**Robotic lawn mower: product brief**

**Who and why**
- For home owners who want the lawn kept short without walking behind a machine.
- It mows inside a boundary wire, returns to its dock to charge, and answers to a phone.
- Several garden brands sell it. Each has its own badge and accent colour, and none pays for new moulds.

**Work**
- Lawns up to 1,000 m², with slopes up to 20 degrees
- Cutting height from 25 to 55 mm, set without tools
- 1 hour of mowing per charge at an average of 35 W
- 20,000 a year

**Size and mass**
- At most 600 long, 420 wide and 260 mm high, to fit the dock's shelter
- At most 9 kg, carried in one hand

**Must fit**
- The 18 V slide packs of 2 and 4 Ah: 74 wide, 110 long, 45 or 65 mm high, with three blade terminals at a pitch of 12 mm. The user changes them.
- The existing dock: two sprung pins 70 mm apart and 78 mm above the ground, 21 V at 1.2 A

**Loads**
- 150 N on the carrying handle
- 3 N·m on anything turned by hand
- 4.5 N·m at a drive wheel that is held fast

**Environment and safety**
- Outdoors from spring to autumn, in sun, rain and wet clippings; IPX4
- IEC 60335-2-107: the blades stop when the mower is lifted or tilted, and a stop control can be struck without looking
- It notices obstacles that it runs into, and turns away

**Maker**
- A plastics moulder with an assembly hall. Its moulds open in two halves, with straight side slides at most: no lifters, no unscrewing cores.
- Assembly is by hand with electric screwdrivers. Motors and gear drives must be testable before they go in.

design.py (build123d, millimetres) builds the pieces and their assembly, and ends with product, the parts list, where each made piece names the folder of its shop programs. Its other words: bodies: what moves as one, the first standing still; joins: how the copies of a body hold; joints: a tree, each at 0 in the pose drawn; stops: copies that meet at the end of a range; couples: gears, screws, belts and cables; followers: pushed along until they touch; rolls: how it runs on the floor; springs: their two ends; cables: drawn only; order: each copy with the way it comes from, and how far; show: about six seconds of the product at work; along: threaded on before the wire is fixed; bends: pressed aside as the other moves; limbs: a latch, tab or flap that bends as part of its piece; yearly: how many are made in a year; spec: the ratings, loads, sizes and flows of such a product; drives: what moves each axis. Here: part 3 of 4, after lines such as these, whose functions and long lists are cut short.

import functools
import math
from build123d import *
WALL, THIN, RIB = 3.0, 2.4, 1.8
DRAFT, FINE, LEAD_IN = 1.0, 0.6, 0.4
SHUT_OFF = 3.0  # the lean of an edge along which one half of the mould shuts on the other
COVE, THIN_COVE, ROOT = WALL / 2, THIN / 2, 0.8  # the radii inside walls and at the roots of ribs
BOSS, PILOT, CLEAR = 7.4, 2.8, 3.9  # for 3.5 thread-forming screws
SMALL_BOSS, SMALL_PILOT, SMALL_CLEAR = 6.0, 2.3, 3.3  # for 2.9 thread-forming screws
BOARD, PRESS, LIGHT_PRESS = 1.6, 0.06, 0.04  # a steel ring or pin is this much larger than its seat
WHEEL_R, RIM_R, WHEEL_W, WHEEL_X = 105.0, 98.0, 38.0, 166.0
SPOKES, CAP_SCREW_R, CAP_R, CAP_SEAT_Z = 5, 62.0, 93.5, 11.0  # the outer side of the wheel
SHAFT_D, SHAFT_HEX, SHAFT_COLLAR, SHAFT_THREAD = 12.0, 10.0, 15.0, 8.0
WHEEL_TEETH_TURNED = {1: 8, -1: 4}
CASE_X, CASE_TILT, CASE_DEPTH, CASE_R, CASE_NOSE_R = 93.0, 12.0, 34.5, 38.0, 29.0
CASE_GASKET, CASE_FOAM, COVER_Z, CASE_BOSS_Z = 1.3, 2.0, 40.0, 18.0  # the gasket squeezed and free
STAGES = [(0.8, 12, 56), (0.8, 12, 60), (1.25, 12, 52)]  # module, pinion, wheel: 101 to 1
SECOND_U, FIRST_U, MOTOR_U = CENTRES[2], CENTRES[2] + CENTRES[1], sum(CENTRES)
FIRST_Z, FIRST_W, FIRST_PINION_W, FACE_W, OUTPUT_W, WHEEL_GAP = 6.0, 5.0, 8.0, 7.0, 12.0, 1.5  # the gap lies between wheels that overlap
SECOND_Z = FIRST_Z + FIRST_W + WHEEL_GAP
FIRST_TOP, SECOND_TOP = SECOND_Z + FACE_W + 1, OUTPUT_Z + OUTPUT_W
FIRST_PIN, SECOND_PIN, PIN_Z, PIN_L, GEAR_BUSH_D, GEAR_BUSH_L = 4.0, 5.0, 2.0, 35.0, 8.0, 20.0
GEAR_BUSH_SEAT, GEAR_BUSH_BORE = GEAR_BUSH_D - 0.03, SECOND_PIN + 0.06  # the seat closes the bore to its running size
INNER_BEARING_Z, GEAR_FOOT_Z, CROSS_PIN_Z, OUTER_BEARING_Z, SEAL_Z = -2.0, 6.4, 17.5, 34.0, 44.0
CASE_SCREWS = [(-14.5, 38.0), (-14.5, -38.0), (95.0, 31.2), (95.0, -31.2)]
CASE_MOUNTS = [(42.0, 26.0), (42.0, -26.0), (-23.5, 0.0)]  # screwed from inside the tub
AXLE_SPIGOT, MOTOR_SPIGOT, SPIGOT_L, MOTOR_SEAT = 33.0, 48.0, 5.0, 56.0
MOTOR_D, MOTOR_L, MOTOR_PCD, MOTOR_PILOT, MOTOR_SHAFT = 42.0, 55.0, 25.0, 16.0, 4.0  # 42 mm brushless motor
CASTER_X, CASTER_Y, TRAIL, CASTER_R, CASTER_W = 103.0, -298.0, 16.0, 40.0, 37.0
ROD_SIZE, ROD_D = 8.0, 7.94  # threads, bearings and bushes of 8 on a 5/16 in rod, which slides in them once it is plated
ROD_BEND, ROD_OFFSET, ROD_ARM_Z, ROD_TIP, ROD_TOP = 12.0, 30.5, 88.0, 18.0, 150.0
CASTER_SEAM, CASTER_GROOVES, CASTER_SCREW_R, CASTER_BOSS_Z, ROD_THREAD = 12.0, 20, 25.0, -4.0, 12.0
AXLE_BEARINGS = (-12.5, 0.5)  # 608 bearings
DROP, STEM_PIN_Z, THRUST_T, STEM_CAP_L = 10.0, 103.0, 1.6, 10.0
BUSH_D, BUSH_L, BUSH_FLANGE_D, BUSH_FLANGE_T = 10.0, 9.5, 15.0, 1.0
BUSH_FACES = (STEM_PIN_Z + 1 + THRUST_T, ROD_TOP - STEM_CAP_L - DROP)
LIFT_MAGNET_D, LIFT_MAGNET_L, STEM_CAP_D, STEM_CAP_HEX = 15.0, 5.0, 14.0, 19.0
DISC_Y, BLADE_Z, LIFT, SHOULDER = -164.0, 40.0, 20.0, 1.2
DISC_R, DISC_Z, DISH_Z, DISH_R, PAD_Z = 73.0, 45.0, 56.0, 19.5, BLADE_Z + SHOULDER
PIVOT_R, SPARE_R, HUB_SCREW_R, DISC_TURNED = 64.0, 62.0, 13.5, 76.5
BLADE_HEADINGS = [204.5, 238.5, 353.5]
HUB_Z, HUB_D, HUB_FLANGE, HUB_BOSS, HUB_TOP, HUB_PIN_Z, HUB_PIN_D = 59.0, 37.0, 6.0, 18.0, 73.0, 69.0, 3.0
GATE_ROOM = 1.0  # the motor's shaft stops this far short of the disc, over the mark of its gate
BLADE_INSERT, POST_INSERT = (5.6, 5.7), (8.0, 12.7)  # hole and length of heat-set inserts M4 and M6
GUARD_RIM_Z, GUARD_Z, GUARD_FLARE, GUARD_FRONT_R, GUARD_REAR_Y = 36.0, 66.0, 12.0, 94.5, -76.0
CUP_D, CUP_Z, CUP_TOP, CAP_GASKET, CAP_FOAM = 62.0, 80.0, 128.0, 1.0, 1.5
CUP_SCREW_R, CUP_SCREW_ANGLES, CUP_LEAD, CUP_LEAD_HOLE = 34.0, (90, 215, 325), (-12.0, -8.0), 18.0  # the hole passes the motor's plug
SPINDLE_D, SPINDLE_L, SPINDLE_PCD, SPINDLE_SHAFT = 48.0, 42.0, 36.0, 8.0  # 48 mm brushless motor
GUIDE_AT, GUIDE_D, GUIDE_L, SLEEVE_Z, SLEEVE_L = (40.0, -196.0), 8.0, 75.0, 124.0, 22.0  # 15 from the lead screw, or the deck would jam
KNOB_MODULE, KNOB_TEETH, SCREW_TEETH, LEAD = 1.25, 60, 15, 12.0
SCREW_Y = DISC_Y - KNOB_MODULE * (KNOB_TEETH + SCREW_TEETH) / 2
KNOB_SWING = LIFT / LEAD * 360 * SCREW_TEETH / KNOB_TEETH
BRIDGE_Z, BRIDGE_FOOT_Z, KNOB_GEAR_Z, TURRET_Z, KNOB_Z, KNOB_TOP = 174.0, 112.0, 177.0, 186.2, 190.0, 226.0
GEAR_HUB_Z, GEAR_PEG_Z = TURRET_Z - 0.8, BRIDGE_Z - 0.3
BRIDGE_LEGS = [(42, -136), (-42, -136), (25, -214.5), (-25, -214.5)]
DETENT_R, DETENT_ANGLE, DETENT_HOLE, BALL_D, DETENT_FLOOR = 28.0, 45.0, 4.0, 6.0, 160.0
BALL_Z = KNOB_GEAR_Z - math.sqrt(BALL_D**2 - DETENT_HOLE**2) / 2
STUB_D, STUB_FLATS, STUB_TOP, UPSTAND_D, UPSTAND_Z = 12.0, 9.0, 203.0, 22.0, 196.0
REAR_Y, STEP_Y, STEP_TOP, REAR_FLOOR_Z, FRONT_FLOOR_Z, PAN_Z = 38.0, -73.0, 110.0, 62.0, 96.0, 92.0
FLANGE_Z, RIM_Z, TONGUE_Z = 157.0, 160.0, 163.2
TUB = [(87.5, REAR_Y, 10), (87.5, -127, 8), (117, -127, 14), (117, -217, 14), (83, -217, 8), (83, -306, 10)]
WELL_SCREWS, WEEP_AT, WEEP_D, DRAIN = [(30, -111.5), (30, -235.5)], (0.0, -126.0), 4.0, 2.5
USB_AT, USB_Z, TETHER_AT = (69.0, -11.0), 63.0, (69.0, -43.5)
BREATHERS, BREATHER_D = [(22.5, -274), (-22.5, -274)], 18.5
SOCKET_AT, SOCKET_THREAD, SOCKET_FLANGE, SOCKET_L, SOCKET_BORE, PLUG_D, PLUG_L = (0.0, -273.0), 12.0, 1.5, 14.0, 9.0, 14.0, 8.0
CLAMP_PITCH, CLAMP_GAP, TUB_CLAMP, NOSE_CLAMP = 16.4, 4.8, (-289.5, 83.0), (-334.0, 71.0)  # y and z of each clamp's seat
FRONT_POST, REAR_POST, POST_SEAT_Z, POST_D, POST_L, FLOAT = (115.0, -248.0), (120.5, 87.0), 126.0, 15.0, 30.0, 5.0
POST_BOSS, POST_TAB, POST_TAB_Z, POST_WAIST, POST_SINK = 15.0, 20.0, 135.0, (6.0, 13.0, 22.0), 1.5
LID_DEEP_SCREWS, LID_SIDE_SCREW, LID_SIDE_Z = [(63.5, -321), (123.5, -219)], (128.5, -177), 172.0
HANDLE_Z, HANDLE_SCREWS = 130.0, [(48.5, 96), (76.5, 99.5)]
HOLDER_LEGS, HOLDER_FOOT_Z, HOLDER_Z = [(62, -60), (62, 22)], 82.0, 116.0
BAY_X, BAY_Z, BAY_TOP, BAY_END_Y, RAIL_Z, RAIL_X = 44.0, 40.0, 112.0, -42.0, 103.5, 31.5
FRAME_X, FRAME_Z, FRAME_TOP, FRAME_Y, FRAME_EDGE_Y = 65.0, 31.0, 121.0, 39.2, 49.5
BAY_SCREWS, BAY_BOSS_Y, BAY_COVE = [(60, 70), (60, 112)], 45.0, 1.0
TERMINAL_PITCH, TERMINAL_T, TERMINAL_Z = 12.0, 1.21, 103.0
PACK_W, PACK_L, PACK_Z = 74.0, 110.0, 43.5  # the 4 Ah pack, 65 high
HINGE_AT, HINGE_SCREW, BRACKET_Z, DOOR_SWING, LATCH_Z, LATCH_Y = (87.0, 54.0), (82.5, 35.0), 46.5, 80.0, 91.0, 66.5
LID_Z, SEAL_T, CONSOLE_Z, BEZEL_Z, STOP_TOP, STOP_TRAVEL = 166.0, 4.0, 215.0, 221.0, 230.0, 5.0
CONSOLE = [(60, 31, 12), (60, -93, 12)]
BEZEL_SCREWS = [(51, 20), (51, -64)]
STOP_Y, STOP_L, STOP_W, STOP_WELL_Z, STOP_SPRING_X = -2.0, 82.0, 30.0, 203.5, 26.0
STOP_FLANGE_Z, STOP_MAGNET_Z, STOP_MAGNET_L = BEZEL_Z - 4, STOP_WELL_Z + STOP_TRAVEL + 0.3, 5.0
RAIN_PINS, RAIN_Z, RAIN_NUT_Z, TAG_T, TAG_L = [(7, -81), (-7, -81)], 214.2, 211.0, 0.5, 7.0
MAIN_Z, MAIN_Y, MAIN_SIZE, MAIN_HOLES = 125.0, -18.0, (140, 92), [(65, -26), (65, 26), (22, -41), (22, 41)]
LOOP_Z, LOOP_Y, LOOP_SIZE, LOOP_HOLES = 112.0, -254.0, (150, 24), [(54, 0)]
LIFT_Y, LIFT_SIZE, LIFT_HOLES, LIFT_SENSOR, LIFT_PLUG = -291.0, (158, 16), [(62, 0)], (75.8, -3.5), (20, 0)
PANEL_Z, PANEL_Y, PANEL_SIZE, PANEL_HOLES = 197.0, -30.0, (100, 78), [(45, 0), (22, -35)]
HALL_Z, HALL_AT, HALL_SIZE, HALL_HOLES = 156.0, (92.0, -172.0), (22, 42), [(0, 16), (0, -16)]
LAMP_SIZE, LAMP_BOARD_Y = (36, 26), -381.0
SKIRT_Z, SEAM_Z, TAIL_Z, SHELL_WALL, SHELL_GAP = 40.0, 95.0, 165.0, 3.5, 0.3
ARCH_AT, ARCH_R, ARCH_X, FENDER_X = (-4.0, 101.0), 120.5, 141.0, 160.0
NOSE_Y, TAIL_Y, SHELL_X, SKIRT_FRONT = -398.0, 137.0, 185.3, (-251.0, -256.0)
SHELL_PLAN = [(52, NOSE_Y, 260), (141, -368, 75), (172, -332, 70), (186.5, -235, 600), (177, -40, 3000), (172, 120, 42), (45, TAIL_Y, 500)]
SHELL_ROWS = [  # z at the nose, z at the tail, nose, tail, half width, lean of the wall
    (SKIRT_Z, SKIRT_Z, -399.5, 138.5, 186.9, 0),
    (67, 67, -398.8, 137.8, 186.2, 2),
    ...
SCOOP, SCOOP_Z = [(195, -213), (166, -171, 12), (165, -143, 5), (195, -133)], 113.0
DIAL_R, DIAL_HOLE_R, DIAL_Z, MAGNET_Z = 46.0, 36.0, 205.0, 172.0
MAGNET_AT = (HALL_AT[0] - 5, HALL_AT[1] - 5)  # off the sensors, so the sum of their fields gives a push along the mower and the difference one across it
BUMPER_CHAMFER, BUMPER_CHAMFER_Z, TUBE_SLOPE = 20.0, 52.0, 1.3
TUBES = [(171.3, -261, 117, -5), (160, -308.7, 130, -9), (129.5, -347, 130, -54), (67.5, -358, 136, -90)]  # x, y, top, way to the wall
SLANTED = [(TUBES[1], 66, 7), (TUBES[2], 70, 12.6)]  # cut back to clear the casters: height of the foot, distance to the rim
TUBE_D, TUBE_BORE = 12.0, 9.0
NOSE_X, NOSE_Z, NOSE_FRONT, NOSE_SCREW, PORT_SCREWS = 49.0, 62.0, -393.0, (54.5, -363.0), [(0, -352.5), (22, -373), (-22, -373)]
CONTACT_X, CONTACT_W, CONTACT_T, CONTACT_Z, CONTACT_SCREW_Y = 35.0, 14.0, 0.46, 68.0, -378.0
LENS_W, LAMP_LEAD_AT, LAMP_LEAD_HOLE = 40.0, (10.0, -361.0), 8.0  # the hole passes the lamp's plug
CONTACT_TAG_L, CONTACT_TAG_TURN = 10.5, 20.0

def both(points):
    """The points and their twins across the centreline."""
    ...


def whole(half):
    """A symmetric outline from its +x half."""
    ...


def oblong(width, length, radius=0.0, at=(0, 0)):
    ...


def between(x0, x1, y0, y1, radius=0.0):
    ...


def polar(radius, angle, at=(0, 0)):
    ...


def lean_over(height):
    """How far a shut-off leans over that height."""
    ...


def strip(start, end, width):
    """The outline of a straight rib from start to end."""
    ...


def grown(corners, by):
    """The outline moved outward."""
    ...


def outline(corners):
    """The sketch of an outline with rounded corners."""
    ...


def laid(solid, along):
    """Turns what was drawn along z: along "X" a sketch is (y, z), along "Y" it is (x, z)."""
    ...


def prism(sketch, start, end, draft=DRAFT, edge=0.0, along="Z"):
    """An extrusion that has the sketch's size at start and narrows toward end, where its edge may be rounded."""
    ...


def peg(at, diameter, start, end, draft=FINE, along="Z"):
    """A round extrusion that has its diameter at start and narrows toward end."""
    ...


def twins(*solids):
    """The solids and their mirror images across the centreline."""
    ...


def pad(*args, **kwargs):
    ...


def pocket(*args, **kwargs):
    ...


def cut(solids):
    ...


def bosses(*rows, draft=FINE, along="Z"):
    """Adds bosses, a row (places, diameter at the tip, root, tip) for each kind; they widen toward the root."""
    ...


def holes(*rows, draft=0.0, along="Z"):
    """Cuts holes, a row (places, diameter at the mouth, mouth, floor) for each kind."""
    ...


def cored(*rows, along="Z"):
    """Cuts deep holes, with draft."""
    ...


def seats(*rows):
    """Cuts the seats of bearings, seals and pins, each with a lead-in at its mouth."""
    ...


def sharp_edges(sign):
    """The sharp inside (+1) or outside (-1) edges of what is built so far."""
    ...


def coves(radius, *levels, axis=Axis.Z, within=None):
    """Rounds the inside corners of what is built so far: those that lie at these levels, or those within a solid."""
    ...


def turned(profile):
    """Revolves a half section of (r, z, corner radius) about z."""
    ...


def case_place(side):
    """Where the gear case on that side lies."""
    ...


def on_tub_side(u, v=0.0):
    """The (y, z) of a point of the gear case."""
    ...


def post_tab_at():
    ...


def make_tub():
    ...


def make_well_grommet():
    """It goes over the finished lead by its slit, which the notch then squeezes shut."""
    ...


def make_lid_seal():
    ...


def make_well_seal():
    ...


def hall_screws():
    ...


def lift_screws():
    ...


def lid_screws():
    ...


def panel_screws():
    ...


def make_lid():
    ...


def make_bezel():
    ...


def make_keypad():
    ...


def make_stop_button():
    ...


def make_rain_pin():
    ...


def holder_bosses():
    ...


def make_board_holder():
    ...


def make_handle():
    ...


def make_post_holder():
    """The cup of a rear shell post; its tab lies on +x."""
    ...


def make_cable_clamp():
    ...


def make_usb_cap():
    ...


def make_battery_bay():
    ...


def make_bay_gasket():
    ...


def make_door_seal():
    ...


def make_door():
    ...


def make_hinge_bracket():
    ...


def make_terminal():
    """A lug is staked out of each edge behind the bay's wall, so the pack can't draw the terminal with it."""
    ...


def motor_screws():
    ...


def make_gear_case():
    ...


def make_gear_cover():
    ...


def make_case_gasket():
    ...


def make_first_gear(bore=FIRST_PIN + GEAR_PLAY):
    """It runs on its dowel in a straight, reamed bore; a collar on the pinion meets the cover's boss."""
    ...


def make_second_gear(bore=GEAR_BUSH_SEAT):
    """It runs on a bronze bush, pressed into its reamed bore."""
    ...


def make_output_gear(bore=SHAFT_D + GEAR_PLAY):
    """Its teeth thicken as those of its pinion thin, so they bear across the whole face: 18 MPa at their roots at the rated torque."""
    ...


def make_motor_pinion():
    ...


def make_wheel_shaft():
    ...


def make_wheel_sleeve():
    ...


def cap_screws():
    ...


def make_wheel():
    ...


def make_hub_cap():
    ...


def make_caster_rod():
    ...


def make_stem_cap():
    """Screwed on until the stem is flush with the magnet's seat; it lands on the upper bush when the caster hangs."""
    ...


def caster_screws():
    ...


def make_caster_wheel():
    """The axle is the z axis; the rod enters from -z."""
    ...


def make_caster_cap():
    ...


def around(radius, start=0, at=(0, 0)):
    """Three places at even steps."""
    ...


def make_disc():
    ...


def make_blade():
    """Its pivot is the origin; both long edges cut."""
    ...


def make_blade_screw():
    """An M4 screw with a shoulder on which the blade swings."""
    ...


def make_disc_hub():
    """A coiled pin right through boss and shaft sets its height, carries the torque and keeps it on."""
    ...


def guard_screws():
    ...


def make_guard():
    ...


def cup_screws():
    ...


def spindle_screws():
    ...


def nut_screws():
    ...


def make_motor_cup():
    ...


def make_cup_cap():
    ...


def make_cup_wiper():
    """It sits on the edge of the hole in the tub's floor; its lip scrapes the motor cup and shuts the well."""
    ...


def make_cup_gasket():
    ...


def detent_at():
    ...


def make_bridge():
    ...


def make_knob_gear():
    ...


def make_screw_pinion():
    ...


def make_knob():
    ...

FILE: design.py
# ---------------------------------------------------------------- shell


def shell_section(nose_z, tail_z, nose, tail, half_width):
    """The plan of the shell, stretched between nose and tail on a plane that rises toward the tail."""
    plan, count = outline(whole(SHELL_PLAN)).outer_wire(), 56
    start = plan.param_at_point((0, TAIL_Y))
    shares = [(p.X / SHELL_X, (p.Y - NOSE_Y) / (TAIL_Y - NOSE_Y)) for p in (plan @ ((start + k / count) % 1) for k in range(count))]
    points = [(across * half_width, nose + along * (tail - nose), nose_z + along * (tail_z - nose_z)) for across, along in shares]
    return Wire([Edge.make_spline(points, periodic=True, parameters=list(range(count + 1)))])


@functools.cache
def shell_skin(wall=0.0):
    """The outside of the shell, or with a wall its room."""
    sections = []
    for nose_z, tail_z, nose, tail, half_width, lean in SHELL_ROWS:
        inset, drop = polar(wall, lean)
        drop = drop or bool(wall)
        sections.append(shell_section(nose_z - drop, tail_z - drop, nose + inset, tail - inset, half_width - inset))
    return Solid.make_loft(sections)


def shell_hollows(wall=0.0):
    """The dishes round knob and console, and a scoop ahead of each wheel."""
    floor = DIAL_Z - wall
    hollows = [
        peg((0, DISC_Y), 2 * (DIAL_R + wall * 0.7), floor, 235, -25),
        prism(grown(whole(CONSOLE), 11 + wall * 0.75), floor, 235, -20),
        *twins(prism(grown(SCOOP, wall), SCOOP_Z - wall, 215, -2)),
    ]
    return [hollow.fillet(SHELL_WALL / 2 + wall, hollow.faces().sort_by(Axis.Z)[0].edges()) for hollow in hollows]


def fenders(wall=0.0):
    """The swellings that carry the shell over the inner edge of each wheel: their outside, or with a wall their room."""
    crest, end = ARCH_R + SHELL_WALL - wall, ARCH_X - 1 if wall else FENDER_X
    knee = ARCH_X - 9 + 0.3 * wall
    swelling = turned([(0, knee - 45), (crest - 28, knee - 45), (crest, knee, 22 - wall), (crest, end, 0 if wall else 2), (0, end)])
    return twins(laid(swelling.moved(Pos(*ARCH_AT)), "X") & prism(oblong(400, 400), TAIL_Z + 8 - wall, 240, 0))


def shell_openings():
    """What is cut from the shell's lower edge: the bumper's place, the wheel wells and the tail."""
    low, high = SKIRT_FRONT
    seam = SEAM_Z + SHELL_GAP
    tail_y = ARCH_AT[0] + math.sqrt(ARCH_R**2 - (TAIL_Z - ARCH_AT[1]) ** 2)
    front_y, front_z = polar(ARCH_R, 180 - SHUT_OFF, ARCH_AT)
    with BuildSketch() as arch:
        with BuildLine():
            bow = ThreePointArc((front_y, front_z), polar(ARCH_R, 90, ARCH_AT), (tail_y, TAIL_Z))
            Polyline(bow @ 1, (tail_y + 1, TAIL_Z - 5), (tail_y + 5, -40), (front_y - lean_over(front_z + 40), -40), bow @ 0)
        make_face()
    well = prism(arch.face(), ARCH_X - 3, 260, 0, along="X") & prism(between(ARCH_X - 0.4, 300, -200, 200), TAIL_Z - 40, 240, FINE).fuse(
        prism(between(ARCH_X - 0.4, 300, -200, 200), TAIL_Z - 40, -40, 0)
    )
    return [
        prism([(-470, seam), (high, seam), (2 * low - high, 2 * SKIRT_Z - seam), (-470, 2 * SKIRT_Z - seam)], -260, 260, 0, along="X"),
        *twins(well),
        prism([(tail_y - 5, TAIL_Z), (210, TAIL_Z), (210, -40), (tail_y - 9, -40)], -260, 260, 0, along="X"),
    ]


def shell_posts():
    return both([FRONT_POST, REAR_POST])


def bowed(points, width):
    """The sketch of a rib along an arc through three points."""
    with BuildSketch() as rib:
        SlotArc(Edge.make_three_point_arc(*points), width)
    return rib.face()


@functools.cache
def make_shell():
    post_top, (dial, console, *scoops) = POST_SEAT_Z + POST_L, shell_hollows(SHELL_WALL)
    with BuildPart() as fittings:
        # Two ribs under each scoop
        add(twins(*(prism(strip((167, y + 3), (188, y), 1.6), SCOOP_Z - 9, SCOOP_Z - 1, -DRAFT) for y in (-175, -150))))

        # Bosses for the posts, the magnets and the bumper's screws
        bosses((shell_posts(), POST_BOSS, 225, post_top), (both([MAGNET_AT]), 11.6, 225, MAGNET_Z), draft=0.5)
        add(twins(prism(oblong(2, 40, 0, REAR_POST), RIM_Z + POST_SINK, 225, -0.5)))  # lands on the tub when the tail is leant on
        for x, y, top, way in TUBES:
            add(twins(peg((x, y), BOSS - 0.4, top, 200, -0.5), prism(strip((x, y), polar(40, way, (x, y)), 1.6), top + 1, 200, -0.5)))
        cored((shell_posts(), 6.9, post_top, 225), (both([MAGNET_AT]), 7, MAGNET_Z, 225))
        holes(*((both([(x, y)]), PILOT + 0.2, top, top + 34.5) for x, y, top, _ in TUBES), draft=0.5)
        seats((shell_posts(), POST_INSERT[0], post_top, post_top + POST_INSERT[1] + 1), (both([MAGNET_AT]), 8.2, MAGNET_Z, MAGNET_Z + 3))
    with BuildPart() as room:
        add([shell_skin(SHELL_WALL), *fenders(SHELL_WALL)])
        cut([dial, *scoops, *twins(prism(between(ARCH_X - 2.2, ARCH_X + 0.8, -118, 125), TAIL_Z, 225, -FINE))])  # and the inner walls
        fillet([edge for edge in sharp_edges(-1) if edge.center().Z > SEAM_Z and edge.center().Y < -120], COVE)
        fillet([edge for edge in sharp_edges(-1) if edge.center().Z > TAIL_Z + 5 and edge.center().Y > -117], THIN_COVE)

        # A bowed rib on each flank, and one across the nose
        cut(twins(prism(bowed([(142, -282), (145, -245), (145.5, -187)], 2.2), 150, 225, -FINE)))
        cut(prism(bowed([(-100, -331), (0, -341), (100, -331)], 1.6), 130, 200, -FINE))
        fillet([edge for edge in sharp_edges(-1) if edge.center().Z > 151 and edge.center().Y < -180], ROOT)

        # The dish round the console
        cut(console)
        fillet([edge for edge in sharp_edges(-1) if edge.center().Z > DIAL_Z and abs(edge.center().X) < 100], THIN_COVE)
        cut(fittings.part)
    with BuildPart() as shell:
        add([shell_skin(), *fenders()])
        fillet(sharp_edges(1), WALL)
        cut(shell_hollows())
        cut(room.part)
        cut(shell_openings())
        for crown_of_arch in twins(prism(between(ARCH_X, ARCH_X + 2, -50, 50), 215, 225, 0)):
            coves(COVE, within=crown_of_arch)
        holes(([(0, DISC_Y)], 2 * DIAL_HOLE_R, DIAL_Z - SHELL_WALL, DIAL_Z + 1))
        pocket(grown(whole(CONSOLE), 6.5), DIAL_Z - SHELL_WALL, DIAL_Z + 1, 0)

        # A tick for each cutting height
        cut([
            prism(
                strip(*(polar(r, -90 + k * KNOB_SWING / 2, (0, DISC_Y)) for r in (DIAL_HOLE_R + 2.5, DIAL_R - 1.5)), 1.6), DIAL_Z + 1,
                DIAL_Z - 0.6, 0,
            )
            for k in range(-2, 3)
        ])
    return shell.part


def bumper_skin(wall=0.0):
    """The bumper's outside, chamfered below, or with a wall its room."""
    knee, over = BUMPER_CHAMFER_Z + 0.3 * wall, bool(wall)
    plan, taper = grown(whole(SHELL_PLAN), -wall), (SEAM_Z + over - knee) * math.tan(math.radians(DRAFT))
    return prism(plan, SEAM_Z + over, knee).fuse(prism(grown(plan, -taper), knee, SKIRT_Z - over, BUMPER_CHAMFER))


def behind_bumper():
    low, high = SKIRT_FRONT
    return prism(
        [
            (2 * low - high - SHELL_GAP, 2 * SKIRT_Z - SEAM_Z),
            (2 * high - low - SHELL_GAP, 2 * SEAM_Z - SKIRT_Z),
            (200, 2 * SEAM_Z - SKIRT_Z),
            (200, 2 * SKIRT_Z - SEAM_Z),
        ],
        -260,
        260,
        0,
        along="X",
    )


def tube_place(tube):
    """A bumper tube's own frame: +x points at the wall."""
    x, y, _, way = tube
    return Location((x, y, 0), way)


def under_slope(height, back, front):
    """What lies under the slope of a slanted foot, which has that height on the tube's axis."""
    return prism([*((x, height - x * TUBE_SLOPE) for x in (back, front)), (front, SKIRT_Z), (back, SKIRT_Z)], -12, 12, 0, along="Y")


def tube_ramp(tube, foot, reach):
    """The slope that carries a slanted foot on toward the rim."""
    return (under_slope(foot + 3.4, 0, reach - 0.6) & prism(oblong(40, 10.4), SKIRT_Z, SEAM_Z, 0)).moved(tube_place(tube))


def under_tube(tube, foot, reach):
    """What lies under a slanted foot, inside the rim; it widens downward on every side."""
    half, front = TUBE_D / 2 + 0.5 + lean_over(foot - SKIRT_Z), reach - 0.4 + lean_over(foot - reach * TUBE_SLOPE - SKIRT_Z)
    return (under_slope(foot, -12, reach + 2) & prism(between(-10, front, -half, half), SKIRT_Z, SEAM_Z, SHUT_OFF)).moved(tube_place(tube))


def under_nose_boss():
    return peg(NOSE_SCREW, 9.8, SEAM_Z, SKIRT_Z, -SHUT_OFF)


def nose_notch():
    return prism(between(-NOSE_X - 0.3, NOSE_X + 0.3, -460, -385), NOSE_Z - THIN - 0.3, 160, -SHUT_OFF)


@functools.cache
def make_bumper():
    with BuildPart() as webs:
        for tube, ribs in zip(TUBES, ([(0, 9, 3)], [(0, 2.6, 0.5)], [(0, 2.6, 0.5)], [(-4.2, 2.6, 0.5), (4.2, 2.6, 0.5)])):
            add(
                twins(
                    *(prism(strip((0, side), (42, side), width), SKIRT_Z, SEAM_Z - 1, draft).moved(tube_place(tube)) for side, width, draft in ribs)
                )
            )
        add(twins(*(tube_ramp(*slanted) for slanted in SLANTED)))
    with BuildPart() as bumper:
        add(bumper_skin())
        cut(bumper_skin(WALL) - webs.part)
        cut(behind_bumper())
        add([peg((x, y), TUBE_D, SKIRT_Z, top, 0.5) for x, y, top, _ in both(TUBES)])
        cut(twins(*(under_tube(*slanted) for slanted in SLANTED)))
        cut(nose_notch())

        # A boss on a bracket beside each front tube carries the nose block
        bosses((both([NOSE_SCREW]), BOSS, SEAM_Z, SEAM_Z + 10))
        add(twins(prism(strip(NOSE_SCREW, TUBES[3][:2], 3), SKIRT_Z, SEAM_Z + 10, FINE)))
        cut(twins(under_nose_boss()))
        cored((both([NOSE_SCREW]), PILOT + 0.1, SEAM_Z, SEAM_Z + 10))
        cut([peg((x, y), TUBE_BORE, SKIRT_Z - 1, top - WALL, 0.5) for x, y, top, _ in both(TUBES)])
        cut([peg((x, y), CLEAR, SEAM_Z, top, 0) for x, y, top, _ in both(TUBES)])
    return bumper.part


def nose_plan():
    return whole([(NOSE_X, NOSE_FRONT, 3), (NOSE_X, -342, 2), (29, -342, 1), (29, -325, 3)])


@functools.cache
def make_nose_block():
    roof, (clamp_y, clamp_z) = SEAM_Z - THIN, NOSE_CLAMP
    clamp_screws, contact_screws = both([(CLAMP_PITCH / 2, clamp_y)]), both([(CONTACT_X, CONTACT_SCREW_Y)])
    room = whole([(NOSE_X - THIN, NOSE_FRONT + THIN, 1.5), (NOSE_X - THIN, -368.4, 1.5), (29 - THIN, -368.4, 3), (29 - THIN, -325 - THIN, 1.5)])
    under_roof = lambda plan: prism(plan, roof - 0.1, roof + 0.1, 0)
    with BuildPart() as block:
        pad(nose_plan(), SEAM_Z, NOSE_Z, FINE)
        add(
            twins(
                prism([(45, -368), (NOSE_SCREW[0] + BOSS / 2, -368, 4), (NOSE_SCREW[0] + BOSS / 2, -358.5, 4), (45, -358.5)], roof, SEAM_Z, 0),
                prism(between(27, 41.5, -344, -325, 3), roof, SEAM_Z, 0),
            )
        )
        add(twins(prism([(41.5, -339.5), (41.5, -325, 3), (28, -325), (28, -327), (39.5, -327, 1), (39.5, -339.5)], roof, roof - 9)))
        coves(ROOT, within=under_roof(between(-40, 40, -343, -326)))
        pocket(grown(room, 0.3), NOSE_Z, roof, FINE, edge=THIN_COVE)
        cut(twins(prism(between(29, NOSE_X - THIN, -366, -342 - THIN, 2), SEAM_Z, NOSE_Z + THIN, FINE, edge=THIN_COVE)))
        pocket(between(-5, 5, -330, -320), NOSE_Z, clamp_z + 6)
        bosses((clamp_screws, SMALL_BOSS, roof + 1, clamp_z), (PORT_SCREWS, SMALL_BOSS, roof + 1, NOSE_Z))
        pad(oblong(12, 2.4, 0, (0, clamp_y)), roof + 1, clamp_z + CLAMP_GAP)
        coves(ROOT, within=under_roof(between(-26, 26, -381, -331)))
        cored((clamp_screws, SMALL_PILOT, clamp_z, roof), (PORT_SCREWS, SMALL_PILOT, NOSE_Z, roof - 7))
        holes((both([NOSE_SCREW]), CLEAR, roof, SEAM_Z), ([LAMP_LEAD_AT], LAMP_LEAD_HOLE, roof, SEAM_Z))

        # Window, grooves and bosses for lens, lamp board and contacts
        pocket(between(-LENS_W / 2 - 0.2, LENS_W / 2 + 0.2, -400, NOSE_FRONT + 4), roof - 2, NOSE_Z, -FINE)
        add(twins(prism(between(LENS_W / 2 - 4, LENS_W / 2 + 2, NOSE_FRONT + 5.3, LAMP_BOARD_Y + 3), roof + 1, NOSE_Z + 4, 0.5)))
        pocket(
            between(-LAMP_SIZE[0] / 2 - 0.2, LAMP_SIZE[0] / 2 + 0.2, LAMP_BOARD_Y - BOARD - 0.1, LAMP_BOARD_Y + 0.1),
            NOSE_Z + LAMP_SIZE[1] + 0.3,
            NOSE_Z,
            -0.5,
        )
        cut(twins(prism(oblong(CONTACT_W + 1, 9, 0, (CONTACT_X, NOSE_FRONT)), CONTACT_Z + CONTACT_BEND, NOSE_Z, -DRAFT)))
        bosses((contact_screws, SMALL_BOSS, roof + 1, CONTACT_Z))
        coves(ROOT, within=under_roof(between(-42, 42, -382, -374)))
        cored((contact_screws, SMALL_PILOT, CONTACT_Z, roof - 1))
    return block.part


def make_port_cover():
    under = NOSE_Z - THIN
    with BuildPart() as cover:
        pad(whole([(NOSE_X, NOSE_FRONT - 2.5, 3), (NOSE_X, -366, 1), (28.5, -366), (28.5, -352, 1), (7, -352, 2), (4, -347.5, 3)]), NOSE_Z, under, 0)
        add([prism(between(x - 1, x + 1, NOSE_FRONT + 1, -358, 0.9), under + 1, under - 2, 0) for x in (-18, 0, 18)])
        holes((PORT_SCREWS, SMALL_CLEAR, NOSE_Z, under - 3))
    return cover.part


def make_lamp_lens():
    top = SEAM_Z - THIN - 2.2
    with BuildPart() as lens:
        pad(between(-LENS_W / 2, LENS_W / 2, NOSE_Z, top), NOSE_FRONT + THIN + 0.4, NOSE_FRONT - 0.5, edge=0.8, along="Y")
        pad(between(-LENS_W / 2 - 2.4, LENS_W / 2 + 2.4, NOSE_Z, top), NOSE_FRONT + THIN + 0.4, NOSE_FRONT + THIN + 2.2, 0, along="Y")
        pocket(between(-LENS_W / 2 + 2, LENS_W / 2 - 2, NOSE_Z + 2, top - 2, 1), NOSE_FRONT + THIN + 2.2, NOSE_FRONT + 1.7, along="Y")
    return lens.part


CONTACT_FOOT, CONTACT_RISE, CONTACT_BEND = CONTACT_SCREW_Y - NOSE_FRONT, 20.0, 1.5


def make_charge_contact():
    """An L of strip that lies against the nose block, for the dock's sprung pins: its screw is the origin, its face stands at -y."""
    t, front = CONTACT_T, -CONTACT_FOOT
    with BuildPart() as contact:
        pad(
            [(5, 0), (front - t, 0, CONTACT_BEND + t), (front - t, CONTACT_RISE), (front, CONTACT_RISE), (front, t, CONTACT_BEND), (5, t)],
            -CONTACT_W / 2, CONTACT_W / 2, 0, along="X",
        )
        holes(([(0, 0)], SMALL_CLEAR, 0, t))
    return contact.part


# ---------------------------------------------------------------- boards


def bare_board(size, places, hole=3.2):
    with BuildPart() as board:
        with BuildSketch():
            RectangleRounded(*size, 2)
            if places:
                with Locations(*places):
                    Circle(hole / 2, mode=Mode.SUBTRACT)
        extrude(amount=BOARD)
    return board.part


def make_main_board():
    return bare_board(MAIN_SIZE, both(MAIN_HOLES))


def make_loop_board():
    return bare_board(LOOP_SIZE, both(LOOP_HOLES))


def make_lift_board():
    return bare_board(LIFT_SIZE, both(LIFT_HOLES))


def make_panel_board():
    return bare_board(PANEL_SIZE, both(PANEL_HOLES))


def make_hall_board():
    return bare_board(HALL_SIZE, HALL_HOLES)


def make_lamp_board():
    return bare_board(LAMP_SIZE, [])


# ---------------------------------------------------------------- springs and bought parts


def tube(outside, inside, start, end):
    with BuildPart() as ring:
        with BuildSketch(Plane.XY.offset(start)):
            Circle(outside / 2)
            if inside:
                Circle(inside / 2, mode=Mode.SUBTRACT)
        extrude(amount=end - start)
    return ring.part


DETENT_SPRING = (0.7, 6.0, 12.8)  # wire, outside, fitted length
STOP_SPRING = (0.5, 7.0, STOP_TOP - 2.2 - STOP_WELL_Z)


def coil(wire, outside, length):  # the room that the turns take
    return tube(outside, outside - 2 * wire, 0, length)


def make_detent_spring():
    return coil(*DETENT_SPRING)


def make_stop_spring():
    return coil(*STOP_SPRING)


@functools.cache
def pan_screw(diameter, length, tapping=True):
    """A cross-recessed pan head screw."""
    head, height = {2.9: (5.5, 2.4), 3.5: (6.6, 2.9), 3: (5.6, 2.4), 4: (8, 3.1), 6: (12, 4.6)}[diameter]
    point = [(diameter / 2, 0.8 * diameter - length), (0.1 * diameter, -length)] if tapping else [
        (diameter / 2, 0.12 * diameter - length), (0.39 * diameter, -length),
    ]
    with BuildPart() as screw:
        add(turned([(0, height), (head / 2, height, 0.55 * height), (head / 2, 0), (diameter / 2, 0), *point, (0, -length)]))
        cut([prism(oblong(*size), height, 0.35 * height, 0) for size in ((0.52 * head, 0.13 * head), (0.13 * head, 0.52 * head))])
    return screw.part


def nut(thread, flats, height, collar=0.0):
    with BuildPart() as body:
        with BuildSketch():
            RegularPolygon(flats / 2, 6, major_radius=False)
        extrude(amount=height)
        if collar:
            add(peg((0, 0), flats - 0.8, height, height + collar, 20))
        holes(([(0, 0)], thread, 0, height + collar))
    return body.part


def dowel(diameter, length):
    with BuildPart() as pin:
        Cylinder(diameter / 2, length, align=(Align.CENTER, Align.CENTER, Align.MIN))
        chamfer(pin.edges().filter_by(GeomType.CIRCLE), diameter / 10)
    return pin.part


@functools.cache
def solder_tag(length=TAG_L):
    with BuildPart() as tag:
        add([tube(6.5, 0, 0, TAG_T), prism(between(-1.6, 1.6, 0, -length - 1.6, 1.2), 0, TAG_T, 0)])
        holes(([(0, 0)], 3.2, 0, TAG_T), ([(0, -length)], 1.4, 0, TAG_T))
    return tag.part


def insert(thread, hole, length):  # its knurl, 0.7 over the hole, melts into the plastic and is left off
    return tube(hole, thread, -length, 0)


def stem_bush():
    """The face of its flange is z = 0."""
    with BuildPart() as bush:
        add([tube(BUSH_FLANGE_D, 0, 0, BUSH_FLANGE_T), tube(BUSH_D, 0, 0, BUSH_L)])
        holes(([(0, 0)], ROD_SIZE + 0.1, 0, BUSH_L))
    return bush.part


def nose_socket():
    """Its flange seals under the floor, which lies from z = 0 up."""
    with BuildPart() as socket:
        add([tube(SOCKET_THREAD + 5, 0, -SOCKET_FLANGE, 0), tube(SOCKET_THREAD, 0, 0, SOCKET_L)])
        seats(([(0, 0)], SOCKET_BORE, -SOCKET_FLANGE, PLUG_L - 1))
    return socket.part


def nose_plug():  # its pins, key and sealing ribs are left off
    with BuildPart() as plug:
        add([tube(PLUG_D, 0, -SOCKET_FLANGE - PLUG_L, -SOCKET_FLANGE), tube(SOCKET_BORE + LIGHT_PRESS, 0, -SOCKET_FLANGE, PLUG_L - 1.5)])
        pad(between(-5.5, 5.5, -PLUG_D / 2 - 2, 0, 1), -SOCKET_FLANGE - 1, -SOCKET_FLANGE - PLUG_L, 0)
    return plug.part


def wheel_motor():
    """Its face is z = 0; the shaft points along +z."""
    with BuildPart() as motor:
        add(turned([(0, 2), (MOTOR_PILOT / 2, 2), (MOTOR_PILOT / 2, 0), (MOTOR_D / 2, 0, 0.8), (MOTOR_D / 2, -MOTOR_L, 2), (0, -MOTOR_L)]))
        holes(
            ([(x - MOTOR_U, y) for x, y in motor_screws()], 3, 0, -6),
            ([(0, 0)], MOTOR_SHAFT + 0.1, 2, -MOTOR_L),
            ([(0, 0)], 24.6, -12, -MOTOR_L + 6),
        )
    return motor.part


def wheel_rotor():
    """The press for the pinion bears on the shaft's back end; the knurl under the pinion is drawn plain"""
    return turned([
        (0, FIRST_Z + FACE_W), (MOTOR_SHAFT / 2 - 0.3, FIRST_Z + FACE_W), (MOTOR_SHAFT / 2, FIRST_Z + FACE_W - 0.3),
        (MOTOR_SHAFT / 2, -12.1), (12, -12.1), (12, -MOTOR_L + 6.1), (MOTOR_SHAFT / 2, -MOTOR_L + 6.1), (MOTOR_SHAFT / 2, -MOTOR_L),
        (0, -MOTOR_L),
    ])


def blade_motor():
    """Its face is z = 0; the shaft points along -z."""
    with BuildPart() as motor:
        add(turned([(0, -2), (7.95, -2), (7.95, 0), (SPINDLE_D / 2, 0, 0.8), (SPINDLE_D / 2, SPINDLE_L, 2), (0, SPINDLE_L)]))
        holes((around(SPINDLE_PCD / 2, 90), 4, 0, 8), ([(0, 0)], SPINDLE_SHAFT + 0.1, -2, 10), ([(0, 0)], 28.6, 10, SPINDLE_L - 6))
    return motor.part

def blade_rotor():
    tip = HUB_Z + GATE_ROOM - CUP_Z - WALL
    with BuildPart() as rotor:
        add(
            turned([
                (0, tip), (SPINDLE_SHAFT / 2 - 0.4, tip), (SPINDLE_SHAFT / 2, tip + 0.4), (SPINDLE_SHAFT / 2, 10.1), (14, 10.1),
                (14, SPINDLE_L - 6.1), (0, SPINDLE_L - 6.1),
            ])
        )
        holes(([(0, HUB_PIN_Z - CUP_Z - WALL)], HUB_PIN_D, -SPINDLE_SHAFT, SPINDLE_SHAFT), along="X")
    return rotor.part


def lead_screw():  # its six-start thread is drawn plain
    foot, neck, top = FRONT_FLOOR_Z + WALL, BRIDGE_Z - 4.5, GEAR_HUB_Z
    with BuildPart() as screw:
        add(turned([(0, foot), (2.6, foot), (3, foot + 0.4), (3, foot + 4.5), (4, foot + 4.5), (4, neck), (3, neck), (3, top), (0, top)]))
        cut(twins(prism(between(2.25, 5, -5, 5), KNOB_GEAR_Z - 0.4, top, 0)))
    return screw.part


def lead_nut():
    with BuildPart() as body:
        add([tube(10.2, 8, -1.5, 13.5), tube(22, 8, 0, 3.5)])
        holes(([polar(8, angle) for angle in range(0, 360, 90)], 3.4, 0, 3.5))
    return body.part


# A shell post is one bonded, waisted rubber mount that shears every way; it is drawn in thirds that slide on hooks


def post_core(z, along, length=2.0, play=0.0):
    """The hook by which one third of a post holds the next."""
    return prism(
        whole([(1 + play, z), (1 + play, z - 1.2 + play), (2 + play, z - 1.2 + play), (2 + play, z - 2.4 - play)]), -length / 2, length / 2,
        0, along=along,
    )


def post_foot():
    with BuildPart() as foot:
        add(turned([(0, 0), (POST_D / 2, 0), (POST_D / 2, 2), (POST_WAIST[0], POST_WAIST[1]), (0, POST_WAIST[1])]))
        holes(([(0, 0)], 6, 0, 9))
        cut(post_core(POST_WAIST[1], "Y", 2 * FLOAT + 2.2, 0.05))
    return foot.part


def post_waist():
    radius, start, end = POST_WAIST
    with BuildPart() as waist:
        add([tube(2 * radius, 0, start, end), post_core(start, "Y")])
        cut(post_core(end, "X", 2 * FLOAT + 2.2, 0.05))
    return waist.part


def post_head():
    radius, _, start = POST_WAIST
    with BuildPart() as head:
        add([
            turned([(0, start), (radius, start), (POST_BOSS / 2, POST_L), (3, POST_L), (3, POST_L + 7.4), (2.4, POST_L + 8), (0, POST_L + 8)]),
            post_core(start, "X"),
        ])
    return head.part


def grommet(hole, wall, bore):  # the slit by which it goes over a finished lead is left off
    """A rubber grommet in a wall that lies from z = 0 up."""
    rim = hole / 2 + 0.8
    with BuildPart() as rubber:
        add(turned([(0, -1.5), (rim, -1.5, 0.6), (rim, 0), (hole / 2, 0), (hole / 2, wall), (rim, wall), (rim, wall + 1.5, 0.6), (0, wall + 1.5)]))
        holes(([(0, 0)], bore, -1.5, wall + 1.5))
    return rubber.part


def battery_pack():  # its sprung contacts are drawn as close slots
    front, body_top = BAY_END_Y + THIN + 0.1, RAIL_Z - 4.5
    with BuildPart() as pack:
        pad(between(-PACK_W / 2, PACK_W / 2, front, front + PACK_L, 7), body_top, PACK_Z, edge=4)
        pad(between(-RAIL_X + 0.4, RAIL_X - 0.4, front, front + PACK_L - 8, 3), body_top, RAIL_Z, 0)
        pad(between(-RAIL_X - 3.5, RAIL_X + 3.5, front, front + PACK_L - 8, 3), RAIL_Z, RAIL_Z + 5, 0)
        cut([prism(oblong(TERMINAL_T + 0.02, 36, 0, (k * TERMINAL_PITCH, front)), TERMINAL_Z - 4.8, TERMINAL_Z + 6, 0) for k in (-1, 0, 1)])
    return pack.part


def usb_socket():
    with BuildPart() as socket:
        pad(oblong(12, 24, 2), 0, 18, 0)
        pocket(oblong(5.1, 12.5), 0, 9, 0)  # USB type A
        pad(between(0.3, 2.1, -5.5, 5.5), 9, 0.5, 0)
    return socket.part


def downward(places, z):
    """Screws that are driven from above."""
    return [Pos(x, y, z) for x, y in places]


def upward(places, z):
    return [Pos(x, y, z) * Rot(X=180) for x, y in places]


def backward(places, y):
    """Places (x, z) on a face that looks toward the tail."""
    return [Pos(x, y, z) * Rot(X=-90) for x, z in places]


def from_inside(side):
    """The places on the tub's inner wall from which a gear case is screwed."""
    wall_x = lambda z: TUB[0][0] - WALL - (TONGUE_Z + WALL - z + 4) * math.tan(math.radians(FINE))
    return [Pos(side * wall_x(z), y, z) * Rot(Y=-side * 90) for y, z in (on_tub_side(*at) for at in CASE_MOUNTS)]


SIDES = (1, -1)
CASES = [case_place(side) for side in SIDES]
AXLES = [case_place(side) * Rot(Z=WHEEL_TEETH_TURNED[side] * 360 / STAGES[2][2]) for side in SIDES]
WHEELS = [axle * Pos(Z=WHEEL_X - CASE_X) for axle in AXLES]
STEMS = [Pos(side * CASTER_X, CASTER_Y) for side in SIDES]
CASTERS = [stem * Pos(0, TRAIL, CASTER_R) * Rot(Y=90) for stem in STEMS]
DECK, DISC = Pos(Y=DISC_Y), Pos(Y=DISC_Y) * Rot(Z=DISC_TURNED)
PIVOTS = around(PIVOT_R, DISC_TURNED, (0, DISC_Y))
ROD_LEAN = math.degrees(math.atan2(TRAIL, ROD_ARM_Z - CASTER_R))
TAB_ANGLE = math.degrees(math.atan2(post_tab_at()[1] - REAR_POST[1], post_tab_at()[0] - REAR_POST[0]))

if __name__ == "__main__":
    screw, long_screw, small_screw, cover_screw = pan_screw(3.5, 9.5), pan_screw(3.5, 13), pan_screw(2.9, 9.5), pan_screw(2.9, 13)
    lock_nut, spring_pin, magnet, wide_washer = nut(8, 13, 6.8, 2.4), dowel(2, 12), tube(8, 0, 0, 3), tube(12, 4.3, 0, 1)
    sealing_washer = tube(9, 4.3, 0, 0.8)
    inner_608, outer_608, inner_6001, outer_6001 = tube(12.5, 8, 0, 7), tube(22, 12.9, 0, 7), tube(17.1, 12, 0, 8), tube(28, 17.5, 0, 8)
    shaft, pinion, case_gasket, rod, blade, blade_screw = make_wheel_shaft(), make_motor_pinion(), make_case_gasket(), make_caster_rod(), make_blade(), make_blade_screw()
    clamp, holder, contact, terminal, rain_pin, hall_board = make_cable_clamp(), make_post_holder(), make_charge_contact(), make_terminal(), make_rain_pin(), make_hall_board()
    floor, spindle = FRONT_FLOOR_Z + WALL, DISC * Pos(Z=CUP_Z + WALL)
    assembly = Compound(children=[
        Pos() * make_tub(),  # Tub-1
        Pos() * make_handle(),  # Handle-1
        *[at * screw for at in upward(both(HANDLE_SCREWS), FLANGE_Z - THIN)],  # Handle screw
        *[Pos(x, y, PAN_Z + 0.2) * tube(BREATHER_D, 0, 0, 0.3) for x, y in BREATHERS],  # Breather
        Pos(*SOCKET_AT, PAN_Z) * nose_socket(),  # Nose socket-1
        Pos(*SOCKET_AT, PAN_Z + WALL) * nut(SOCKET_THREAD, 18, 6),  # Socket nut-1
        Pos(*SOCKET_AT, PAN_Z) * nose_plug(),  # Nose plug-1
        Pos(*USB_AT, USB_Z + 2.5) * usb_socket(),  # USB socket-1
        Pos() * make_usb_cap(),  # USB cap-1
        Pos(*TETHER_AT, REAR_FLOOR_Z - 2.5) * wide_washer,  # Tether washer-1
        *[at * screw for at in upward([TETHER_AT], REAR_FLOOR_Z - 2.5)],  # Tether screw
        *[case * make_gear_case() for case in CASES],  # Gear case
        *[case * Pos(MOTOR_U, 0, -1.6) * Torus(MOTOR_SPIGOT / 2 + 1, 1) for case in CASES],  # Case O-ring
        *[at * sealing_washer for side in SIDES for at in from_inside(side)],  # Case washer
        *[at * Pos(Z=0.8) * long_screw for side in SIDES for at in from_inside(side)],  # Case screw
        *[case * Pos(MOTOR_U) * wheel_motor() for case in CASES],  # Wheel motor
        *[case * Pos(MOTOR_U) * wheel_rotor() for case in CASES],  # Wheel rotor
        *[case * at * pan_screw(3, 6, False) for case in CASES for at in downward(motor_screws(), THIN)],  # Wheel motor screw
        *[case * Pos(MOTOR_U, 0, FIRST_Z - 1) * pinion for case in CASES],  # Motor pinion
        *[case * Pos(FIRST_U, 0, PIN_Z) * dowel(FIRST_PIN, PIN_L) for case in CASES],  # First dowel
        *[case * Pos(SECOND_U, 0, PIN_Z) * dowel(SECOND_PIN, PIN_L) for case in CASES],  # Second dowel
        *[case * Pos(FIRST_U, 0, FIRST_Z) * make_first_gear() for case in CASES],  # First gear
        *[case * Pos(SECOND_U, 0, SECOND_Z) * make_second_gear() for case in CASES],  # Second gear
        *[case * Pos(SECOND_U, 0, (SECOND_Z + SECOND_TOP - GEAR_BUSH_L) / 2) * tube(GEAR_BUSH_D, GEAR_BUSH_BORE, 0, GEAR_BUSH_L) for case in CASES],  # Gear bush
        *[axle * make_output_gear() for axle in AXLES],  # Output gear
        *[axle * shaft for axle in AXLES],  # Wheel shaft
        *[axle * Pos(-10, 0, CROSS_PIN_Z) * Rot(Y=90) * dowel(4, 20) for axle in AXLES],  # Cross pin
        *[case * Pos(Z=z) * outer_6001 for case in CASES for z in (INNER_BEARING_Z, OUTER_BEARING_Z)],  # Axle bearing
        *[case * Pos(Z=z) * inner_6001 for case in CASES for z in (INNER_BEARING_Z, OUTER_BEARING_Z)],  # Axle bearing ring
        *[case * Pos(Z=CASE_DEPTH + (CASE_GASKET - CASE_FOAM) / 2) * case_gasket for case in CASES],  # Case gasket
        *[case * make_gear_cover() for case in CASES],  # Gear cover
        *[case * tube(22, SHAFT_D, SEAL_Z, SEAL_Z + 5) for case in CASES],  # Axle seal
        *[case * at * cover_screw for case in CASES for at in downward(CASE_SCREWS, COVER_Z - 1)],  # Cover screw
        *[wheel * make_wheel() for wheel in WHEELS],  # Wheel
        *[wheel * make_wheel_sleeve() for wheel in WHEELS],  # Wheel sleeve
        *[wheel * tube(16, 8.4, 0, 1.6) for wheel in WHEELS],  # Wheel washer
        *[wheel * Pos(Z=1.6) * lock_nut for wheel in WHEELS],  # Wheel nut
        *[wheel * make_hub_cap() for wheel in WHEELS],  # Hub cap
        *[wheel * at * screw for wheel in WHEELS for at in downward(cap_screws(), CAP_SEAT_Z + THIN)],  # Hub cap screw
        *[stem * rod for stem in STEMS],  # Caster rod
        *[stem * Pos(Z=z) * Rot(X=turn) * stem_bush() for stem in STEMS for z, turn in zip(BUSH_FACES, (0, 180))],  # Stem bush
        *[stem * Pos(-6, 0, STEM_PIN_Z) * Rot(Y=90) * spring_pin for stem in STEMS],  # Stem pin
        *[stem * Pos(Z=BUSH_FACES[0] - THRUST_T) * tube(16, 8.4, 0, THRUST_T) for stem in STEMS],  # Stem washer
        *[stem * make_stem_cap() for stem in STEMS],  # Stem cap
        *[stem * Pos(Z=ROD_TOP) * tube(LIFT_MAGNET_D, 0, 0, LIFT_MAGNET_L) for stem in STEMS],  # Lift magnet
        *[caster * make_caster_wheel() for caster in CASTERS],  # Caster wheel
        *[caster * Pos(Z=z) * outer_608 for caster in CASTERS for z in AXLE_BEARINGS],  # Caster bearing
        *[caster * Pos(Z=z) * inner_608 for caster in CASTERS for z in AXLE_BEARINGS],  # Caster bearing ring
        *[caster * tube(12, 8.2, AXLE_BEARINGS[0] + 7, AXLE_BEARINGS[1]) for caster in CASTERS],  # Caster spacer
        *[stem * Pos(AXLE_BEARINGS[0] - 1, TRAIL, CASTER_R) * Rot(X=ROD_LEAN) * Pos(Z=-6) * spring_pin for stem in STEMS],  # Caster pin
        *[caster * Pos(Z=AXLE_BEARINGS[1] + 7) * lock_nut for caster in CASTERS],  # Caster nut
        *[caster * make_caster_cap() for caster in CASTERS],  # Caster cap
        *[caster * at * small_screw for caster in CASTERS for at in downward(caster_screws(), CASTER_BOSS_Z + THIN)],  # Caster cap screw
        Pos() * make_motor_cup(),  # Motor cup-1
        DECK * Pos(Z=CUP_Z + WALL) * blade_motor(),  # Blade motor-1
        spindle * blade_rotor(),  # Blade rotor-1
        *[at * sealing_washer for at in upward(spindle_screws(), CUP_Z)],  # Sealing washer
        *[at * pan_screw(4, 10, False) for at in upward(spindle_screws(), CUP_Z - 0.8)],  # Blade motor screw
        DECK * tube(16, SPINDLE_SHAFT, CUP_Z - 5, CUP_Z),  # Spindle seal-1
        DECK * Pos(Z=CUP_TOP + (CAP_GASKET - CAP_FOAM) / 2) * make_cup_gasket(),  # Cup gasket-1
        Pos() * make_cup_cap(),  # Cup cap-1
        DECK * Pos(*CUP_LEAD, CUP_TOP + CAP_GASKET) * grommet(CUP_LEAD_HOLE, THIN, 5),  # Cup grommet-1
        DECK * make_cup_wiper(),  # Cup wiper-1
        *[at * small_screw for at in downward(cup_screws(), CUP_TOP + CAP_GASKET + THIN)],  # Cup screw
        Pos() * make_guard(),  # Guard-1
        *[at * screw for at in upward(guard_screws(), GUARD_Z)],  # Guard screw
        DISC * make_disc_hub(),  # Disc hub-1
        DISC * Pos(-HUB_BOSS / 2, 0, HUB_PIN_Z) * Rot(Y=90) * dowel(HUB_PIN_D, HUB_BOSS),  # Hub pin-1
        DISC * make_disc(),  # Disc-1
        *[DISC * at * pan_screw(4, 8, False) for at in upward(around(HUB_SCREW_R), DISH_Z)],  # Disc screw
        *[at * insert(4, *BLADE_INSERT) for at in upward(PIVOTS, PAD_Z)],  # Blade insert
        *[Pos(x, y, BLADE_Z) * Rot(Z=heading) * blade for (x, y), heading in zip(PIVOTS, BLADE_HEADINGS)],  # Blade
        *[at * blade_screw for at in upward(PIVOTS, BLADE_Z)],  # Blade screw
        *[at * dowel(GUIDE_D, GUIDE_L) for at in downward(both([GUIDE_AT]), floor)],  # Guide rod
        Pos(Y=SCREW_Y) * Rot(Z=90 / SCREW_TEETH) * lead_screw(),  # Lead screw-1
        Pos(0, SCREW_Y, CUP_TOP) * lead_nut(),  # Lead nut-1
        *[at * small_screw for at in downward(nut_screws(), CUP_TOP + 3.5)],  # Lead nut screw
        Pos() * make_bridge(),  # Bridge-1
        *[at * screw for at in downward(BRIDGE_LEGS, BRIDGE_FOOT_Z + THIN)],  # Bridge screw
        Pos(*detent_at(), DETENT_FLOOR) * make_detent_spring(),  # Detent spring-1
        Pos(*detent_at(), BALL_Z) * Sphere(BALL_D / 2),  # Detent ball-1
        DECK * make_knob_gear(),  # Knob gear-1
        DECK * Pos(Z=GEAR_PEG_Z - 1) * wide_washer,  # Gear washer-1
        *[at * screw for at in upward([(0, DISC_Y)], GEAR_PEG_Z - 1)],  # Gear screw
        Pos(Y=SCREW_Y) * Rot(Z=90 / SCREW_TEETH) * make_screw_pinion(),  # Screw pinion-1
        DECK * make_knob(),  # Knob-1
        DECK * Pos(Z=STUB_TOP + THIN) * sealing_washer,  # Knob washer-1
        DECK * Pos(Z=STUB_TOP + THIN + 0.8) * long_screw,  # Knob screw-1
        Pos() * make_well_grommet(),  # Well grommet-1
        Pos(Y=FRAME_Y + 0.25) * Rot(X=90) * make_bay_gasket(),  # Bay gasket-1
        Pos() * make_battery_bay(),  # Battery bay-1
        *[at * small_screw for at in backward(both(BAY_SCREWS), BAY_BOSS_Y + THIN)],  # Bay screw
        *[Plane((k * TERMINAL_PITCH - TERMINAL_T / 2, BAY_END_Y + THIN, TERMINAL_Z), x_dir=(0, 1, 0), z_dir=(1, 0, 0)).location * terminal for k in (-1, 0, 1)],  # Terminal
        Pos() * battery_pack(),  # Battery pack-1
        Pos(Y=FRAME_Y + THIN + 3) * Rot(X=90) * make_door_seal(),  # Door seal-1
        Pos() * make_door(),  # Door-1
        Pos(*HINGE_AT, BRACKET_Z - 1.2) * dowel(4, 24),  # Hinge pin-1
        Pos() * make_hinge_bracket(),  # Hinge bracket-1
        *[at * small_screw for at in upward([HINGE_SCREW], BRACKET_Z)],  # Hinge screw
        Pos() * make_board_holder(),  # Board holder-1
        *[at * screw for at in downward(both(HOLDER_LEGS), HOLDER_FOOT_Z + THIN)],  # Holder screw
        Pos(0, MAIN_Y, MAIN_Z) * make_main_board(),  # Main board-1
        *[at * small_screw for at in downward(holder_bosses(), MAIN_Z + BOARD)],  # Main board screw
        Pos(0, LOOP_Y, LOOP_Z) * make_loop_board(),  # Loop board-1
        *[Pos(Y=LOOP_Y) * at * small_screw for at in downward(both(LOOP_HOLES), LOOP_Z + BOARD)],  # Loop board screw
        Pos() * make_lid(),  # Lid-1
        Pos(Z=LID_Z - SEAL_T) * make_lid_seal(),  # Lid seal-1
        Pos(Z=LID_Z - SEAL_T) * make_well_seal(),  # Well seal-1
        *[at * screw for at in downward(lid_screws(), LID_Z + THIN)],  # Lid screw
        *[at * sealing_washer for at in downward(both(WELL_SCREWS), LID_Z + THIN)],  # Well washer
        *[at * long_screw for at in downward(both(WELL_SCREWS), LID_Z + THIN + 0.8)],  # Well screw
        *[at * long_screw for at in upward(both([LID_SIDE_SCREW]), FLANGE_Z)],  # Lid side screw
        Pos(0, PANEL_Y, PANEL_Z) * make_panel_board(),  # Panel board-1
        *[at * small_screw for at in upward(panel_screws(), PANEL_Z)],  # Panel screw
        *[Pos(side * HALL_AT[0], HALL_AT[1], HALL_Z) * Rot(Z=90 - side * 90) * hall_board for side in SIDES],  # Hall board
        *[at * small_screw for at in upward(hall_screws(), HALL_Z)],  # Hall screw
        Pos(0, LIFT_Y, HALL_Z) * make_lift_board(),  # Lift board-1
        *[at * small_screw for at in upward(lift_screws(), HALL_Z)],  # Lift board screw
        *[at * rain_pin for at in downward(RAIN_PINS, RAIN_Z)],  # Rain pin
        *[at * tube(7, 3.2, 0, 0.5) for at in upward(RAIN_PINS, RAIN_Z)],  # Rain washer
        *[at * solder_tag() for at in upward(RAIN_PINS, RAIN_NUT_Z)],  # Rain tag
        *[at * nut(3, 5.5, 2.4) for at in upward(RAIN_PINS, RAIN_NUT_Z - TAG_T)],  # Rain nut
        Pos() * make_keypad(),  # Keypad-1
        Pos() * make_stop_button(),  # Stop button-1
        Pos(0, STOP_Y, STOP_MAGNET_Z) * tube(8, 0, 0, STOP_MAGNET_L),  # Stop magnet-1
        *[Pos(x, STOP_Y, STOP_WELL_Z) * make_stop_spring() for x in (STOP_SPRING_X, -STOP_SPRING_X)],  # Stop spring
        Pos() * make_bezel(),  # Bezel-1
        *[at * small_screw for at in downward(both(BEZEL_SCREWS), CONSOLE_Z + 2)],  # Bezel screw
        *[Pos(side * REAR_POST[0], REAR_POST[1]) * Rot(Z=90 + side * (TAB_ANGLE - 90)) * holder for side in SIDES],  # Post holder
        *[at * screw for at in upward(both([post_tab_at()]), POST_TAB_Z)],  # Post holder screw
        *[at * post_foot() for at in downward(shell_posts(), POST_SEAT_Z)],  # Post foot
        *[at * post_waist() for at in downward(shell_posts(), POST_SEAT_Z)],  # Post waist
        *[at * post_head() for at in downward(shell_posts(), POST_SEAT_Z)],  # Post head
        *[at * pan_screw(6, 10, False) for at in upward(shell_posts(), POST_SEAT_Z - WALL)],  # Post screw
        Pos() * make_shell(),  # Shell-1
        *[at * insert(6, *POST_INSERT) for at in upward(shell_posts(), POST_SEAT_Z + POST_L)],  # Post insert
        *[at * magnet for at in downward(both([MAGNET_AT]), MAGNET_Z)],  # Shell magnet
        Pos() * make_bumper(),  # Bumper-1
        *[Pos(x, y, top - WALL) * Rot(X=180) * long_screw for x, y, top, _ in both(TUBES)],  # Bumper screw
        Pos() * make_nose_block(),  # Nose block-1
        *[at * screw for at in upward(both([NOSE_SCREW]), SEAM_Z - THIN)],  # Nose screw
        Pos() * make_lamp_lens(),  # Lamp lens-1
        Pos(0, LAMP_BOARD_Y, NOSE_Z + LAMP_SIZE[1] / 2) * Rot(X=90) * make_lamp_board(),  # Lamp board-1
        *[Pos(x, CONTACT_SCREW_Y, CONTACT_Z - CONTACT_T) * contact for x in (CONTACT_X, -CONTACT_X)],  # Charge contact
        *[Pos(side * CONTACT_X, CONTACT_SCREW_Y, CONTACT_Z - CONTACT_T - TAG_T) * Rot(Z=side * (CONTACT_TAG_TURN - 90)) * solder_tag(CONTACT_TAG_L) for side in SIDES],  # Contact tag
        *[at * small_screw for at in upward(both([(CONTACT_X, CONTACT_SCREW_Y)]), CONTACT_Z - CONTACT_T - TAG_T)],  # Contact screw
        Pos() * make_port_cover(),  # Port cover-1
        *[at * small_screw for at in upward(PORT_SCREWS, NOSE_Z - THIN)],  # Port screw
        *[Pos(0, y, z) * clamp for y, z in (TUB_CLAMP, NOSE_CLAMP)],  # Cable clamp
        *[at * small_screw for y, z in (TUB_CLAMP, NOSE_CLAMP) for at in upward(both([(CLAMP_PITCH / 2, y)]), z - THIN)],  # Clamp screw
    ])


def made(name, material, finish, **more):
    return {name: {"folder": name.lower().replace(" ", "_"), "material": material, "finish": finish, **more}}


def bought(standard, *names, **more):
    return {name: {"bought": standard, **more} for name in names}


def copies(name, first, last=None):
    return [f"{name}-{k}" for k in range(first, (last or first) + 1)]


def of_side(k, *names):
    """The copies on side k (1 is +x, 2 is -x); a name may come with its count on each side."""
    counted = [name if isinstance(name, tuple) else (name, 1) for name in names]
    return [copy for name, count in counted for copy in copies(name, (k - 1) * count + 1, k * count)]


def tapped(diameter, pitch, places, start, end, male=False):
    return [{"male": male, "d": diameter, "pitch": pitch, "from": [x, y, start], "to": [x, y, end]} for x, y in places]


def hinge(name, on, moves, at, axis, **more):
    return {"name": name, "type": "hinge", "on": on, "moves": moves, "at": list(at), "axis": list(axis), **more}


def slide(name, on, moves, at, axis, travel, **more):
    return {"name": name, "type": "slide", "on": on, "moves": moves, "at": list(at), "axis": list(axis), "range": list(travel), **more}


def put(names, way, travel, **more):
    return {"put": [names] if isinstance(names, str) else names, "from": list(way), "travel": travel, **more}


def group(name, first, *steps):
    return {"group": name, "steps": [{"put": [first] if isinstance(first, str) else first}, *steps]}


UP, DOWN, REAR, FRONT, ACROSS = (0, 0, 1), (0, 0, -1), (0, 1, 0), (0, -1, 0), (1, 0, 0)
BLACK, COAL, GREY, DARK_SCREW = "#16191a plastic", "#292e30 plastic", "#77858a plastic", "blackened steel"
ACETAL, NYLON, FILLED, EPDM = "acetal (POM)", "PA6", "PA6-GF30", "rubber EPDM"
HANDS = {1: "left", 2: "right"}
BLADE_MOTOR = "brushless motor 48 mm 20 V 40 W 3000 rpm with Hall sensors and cross-drilled shaft"
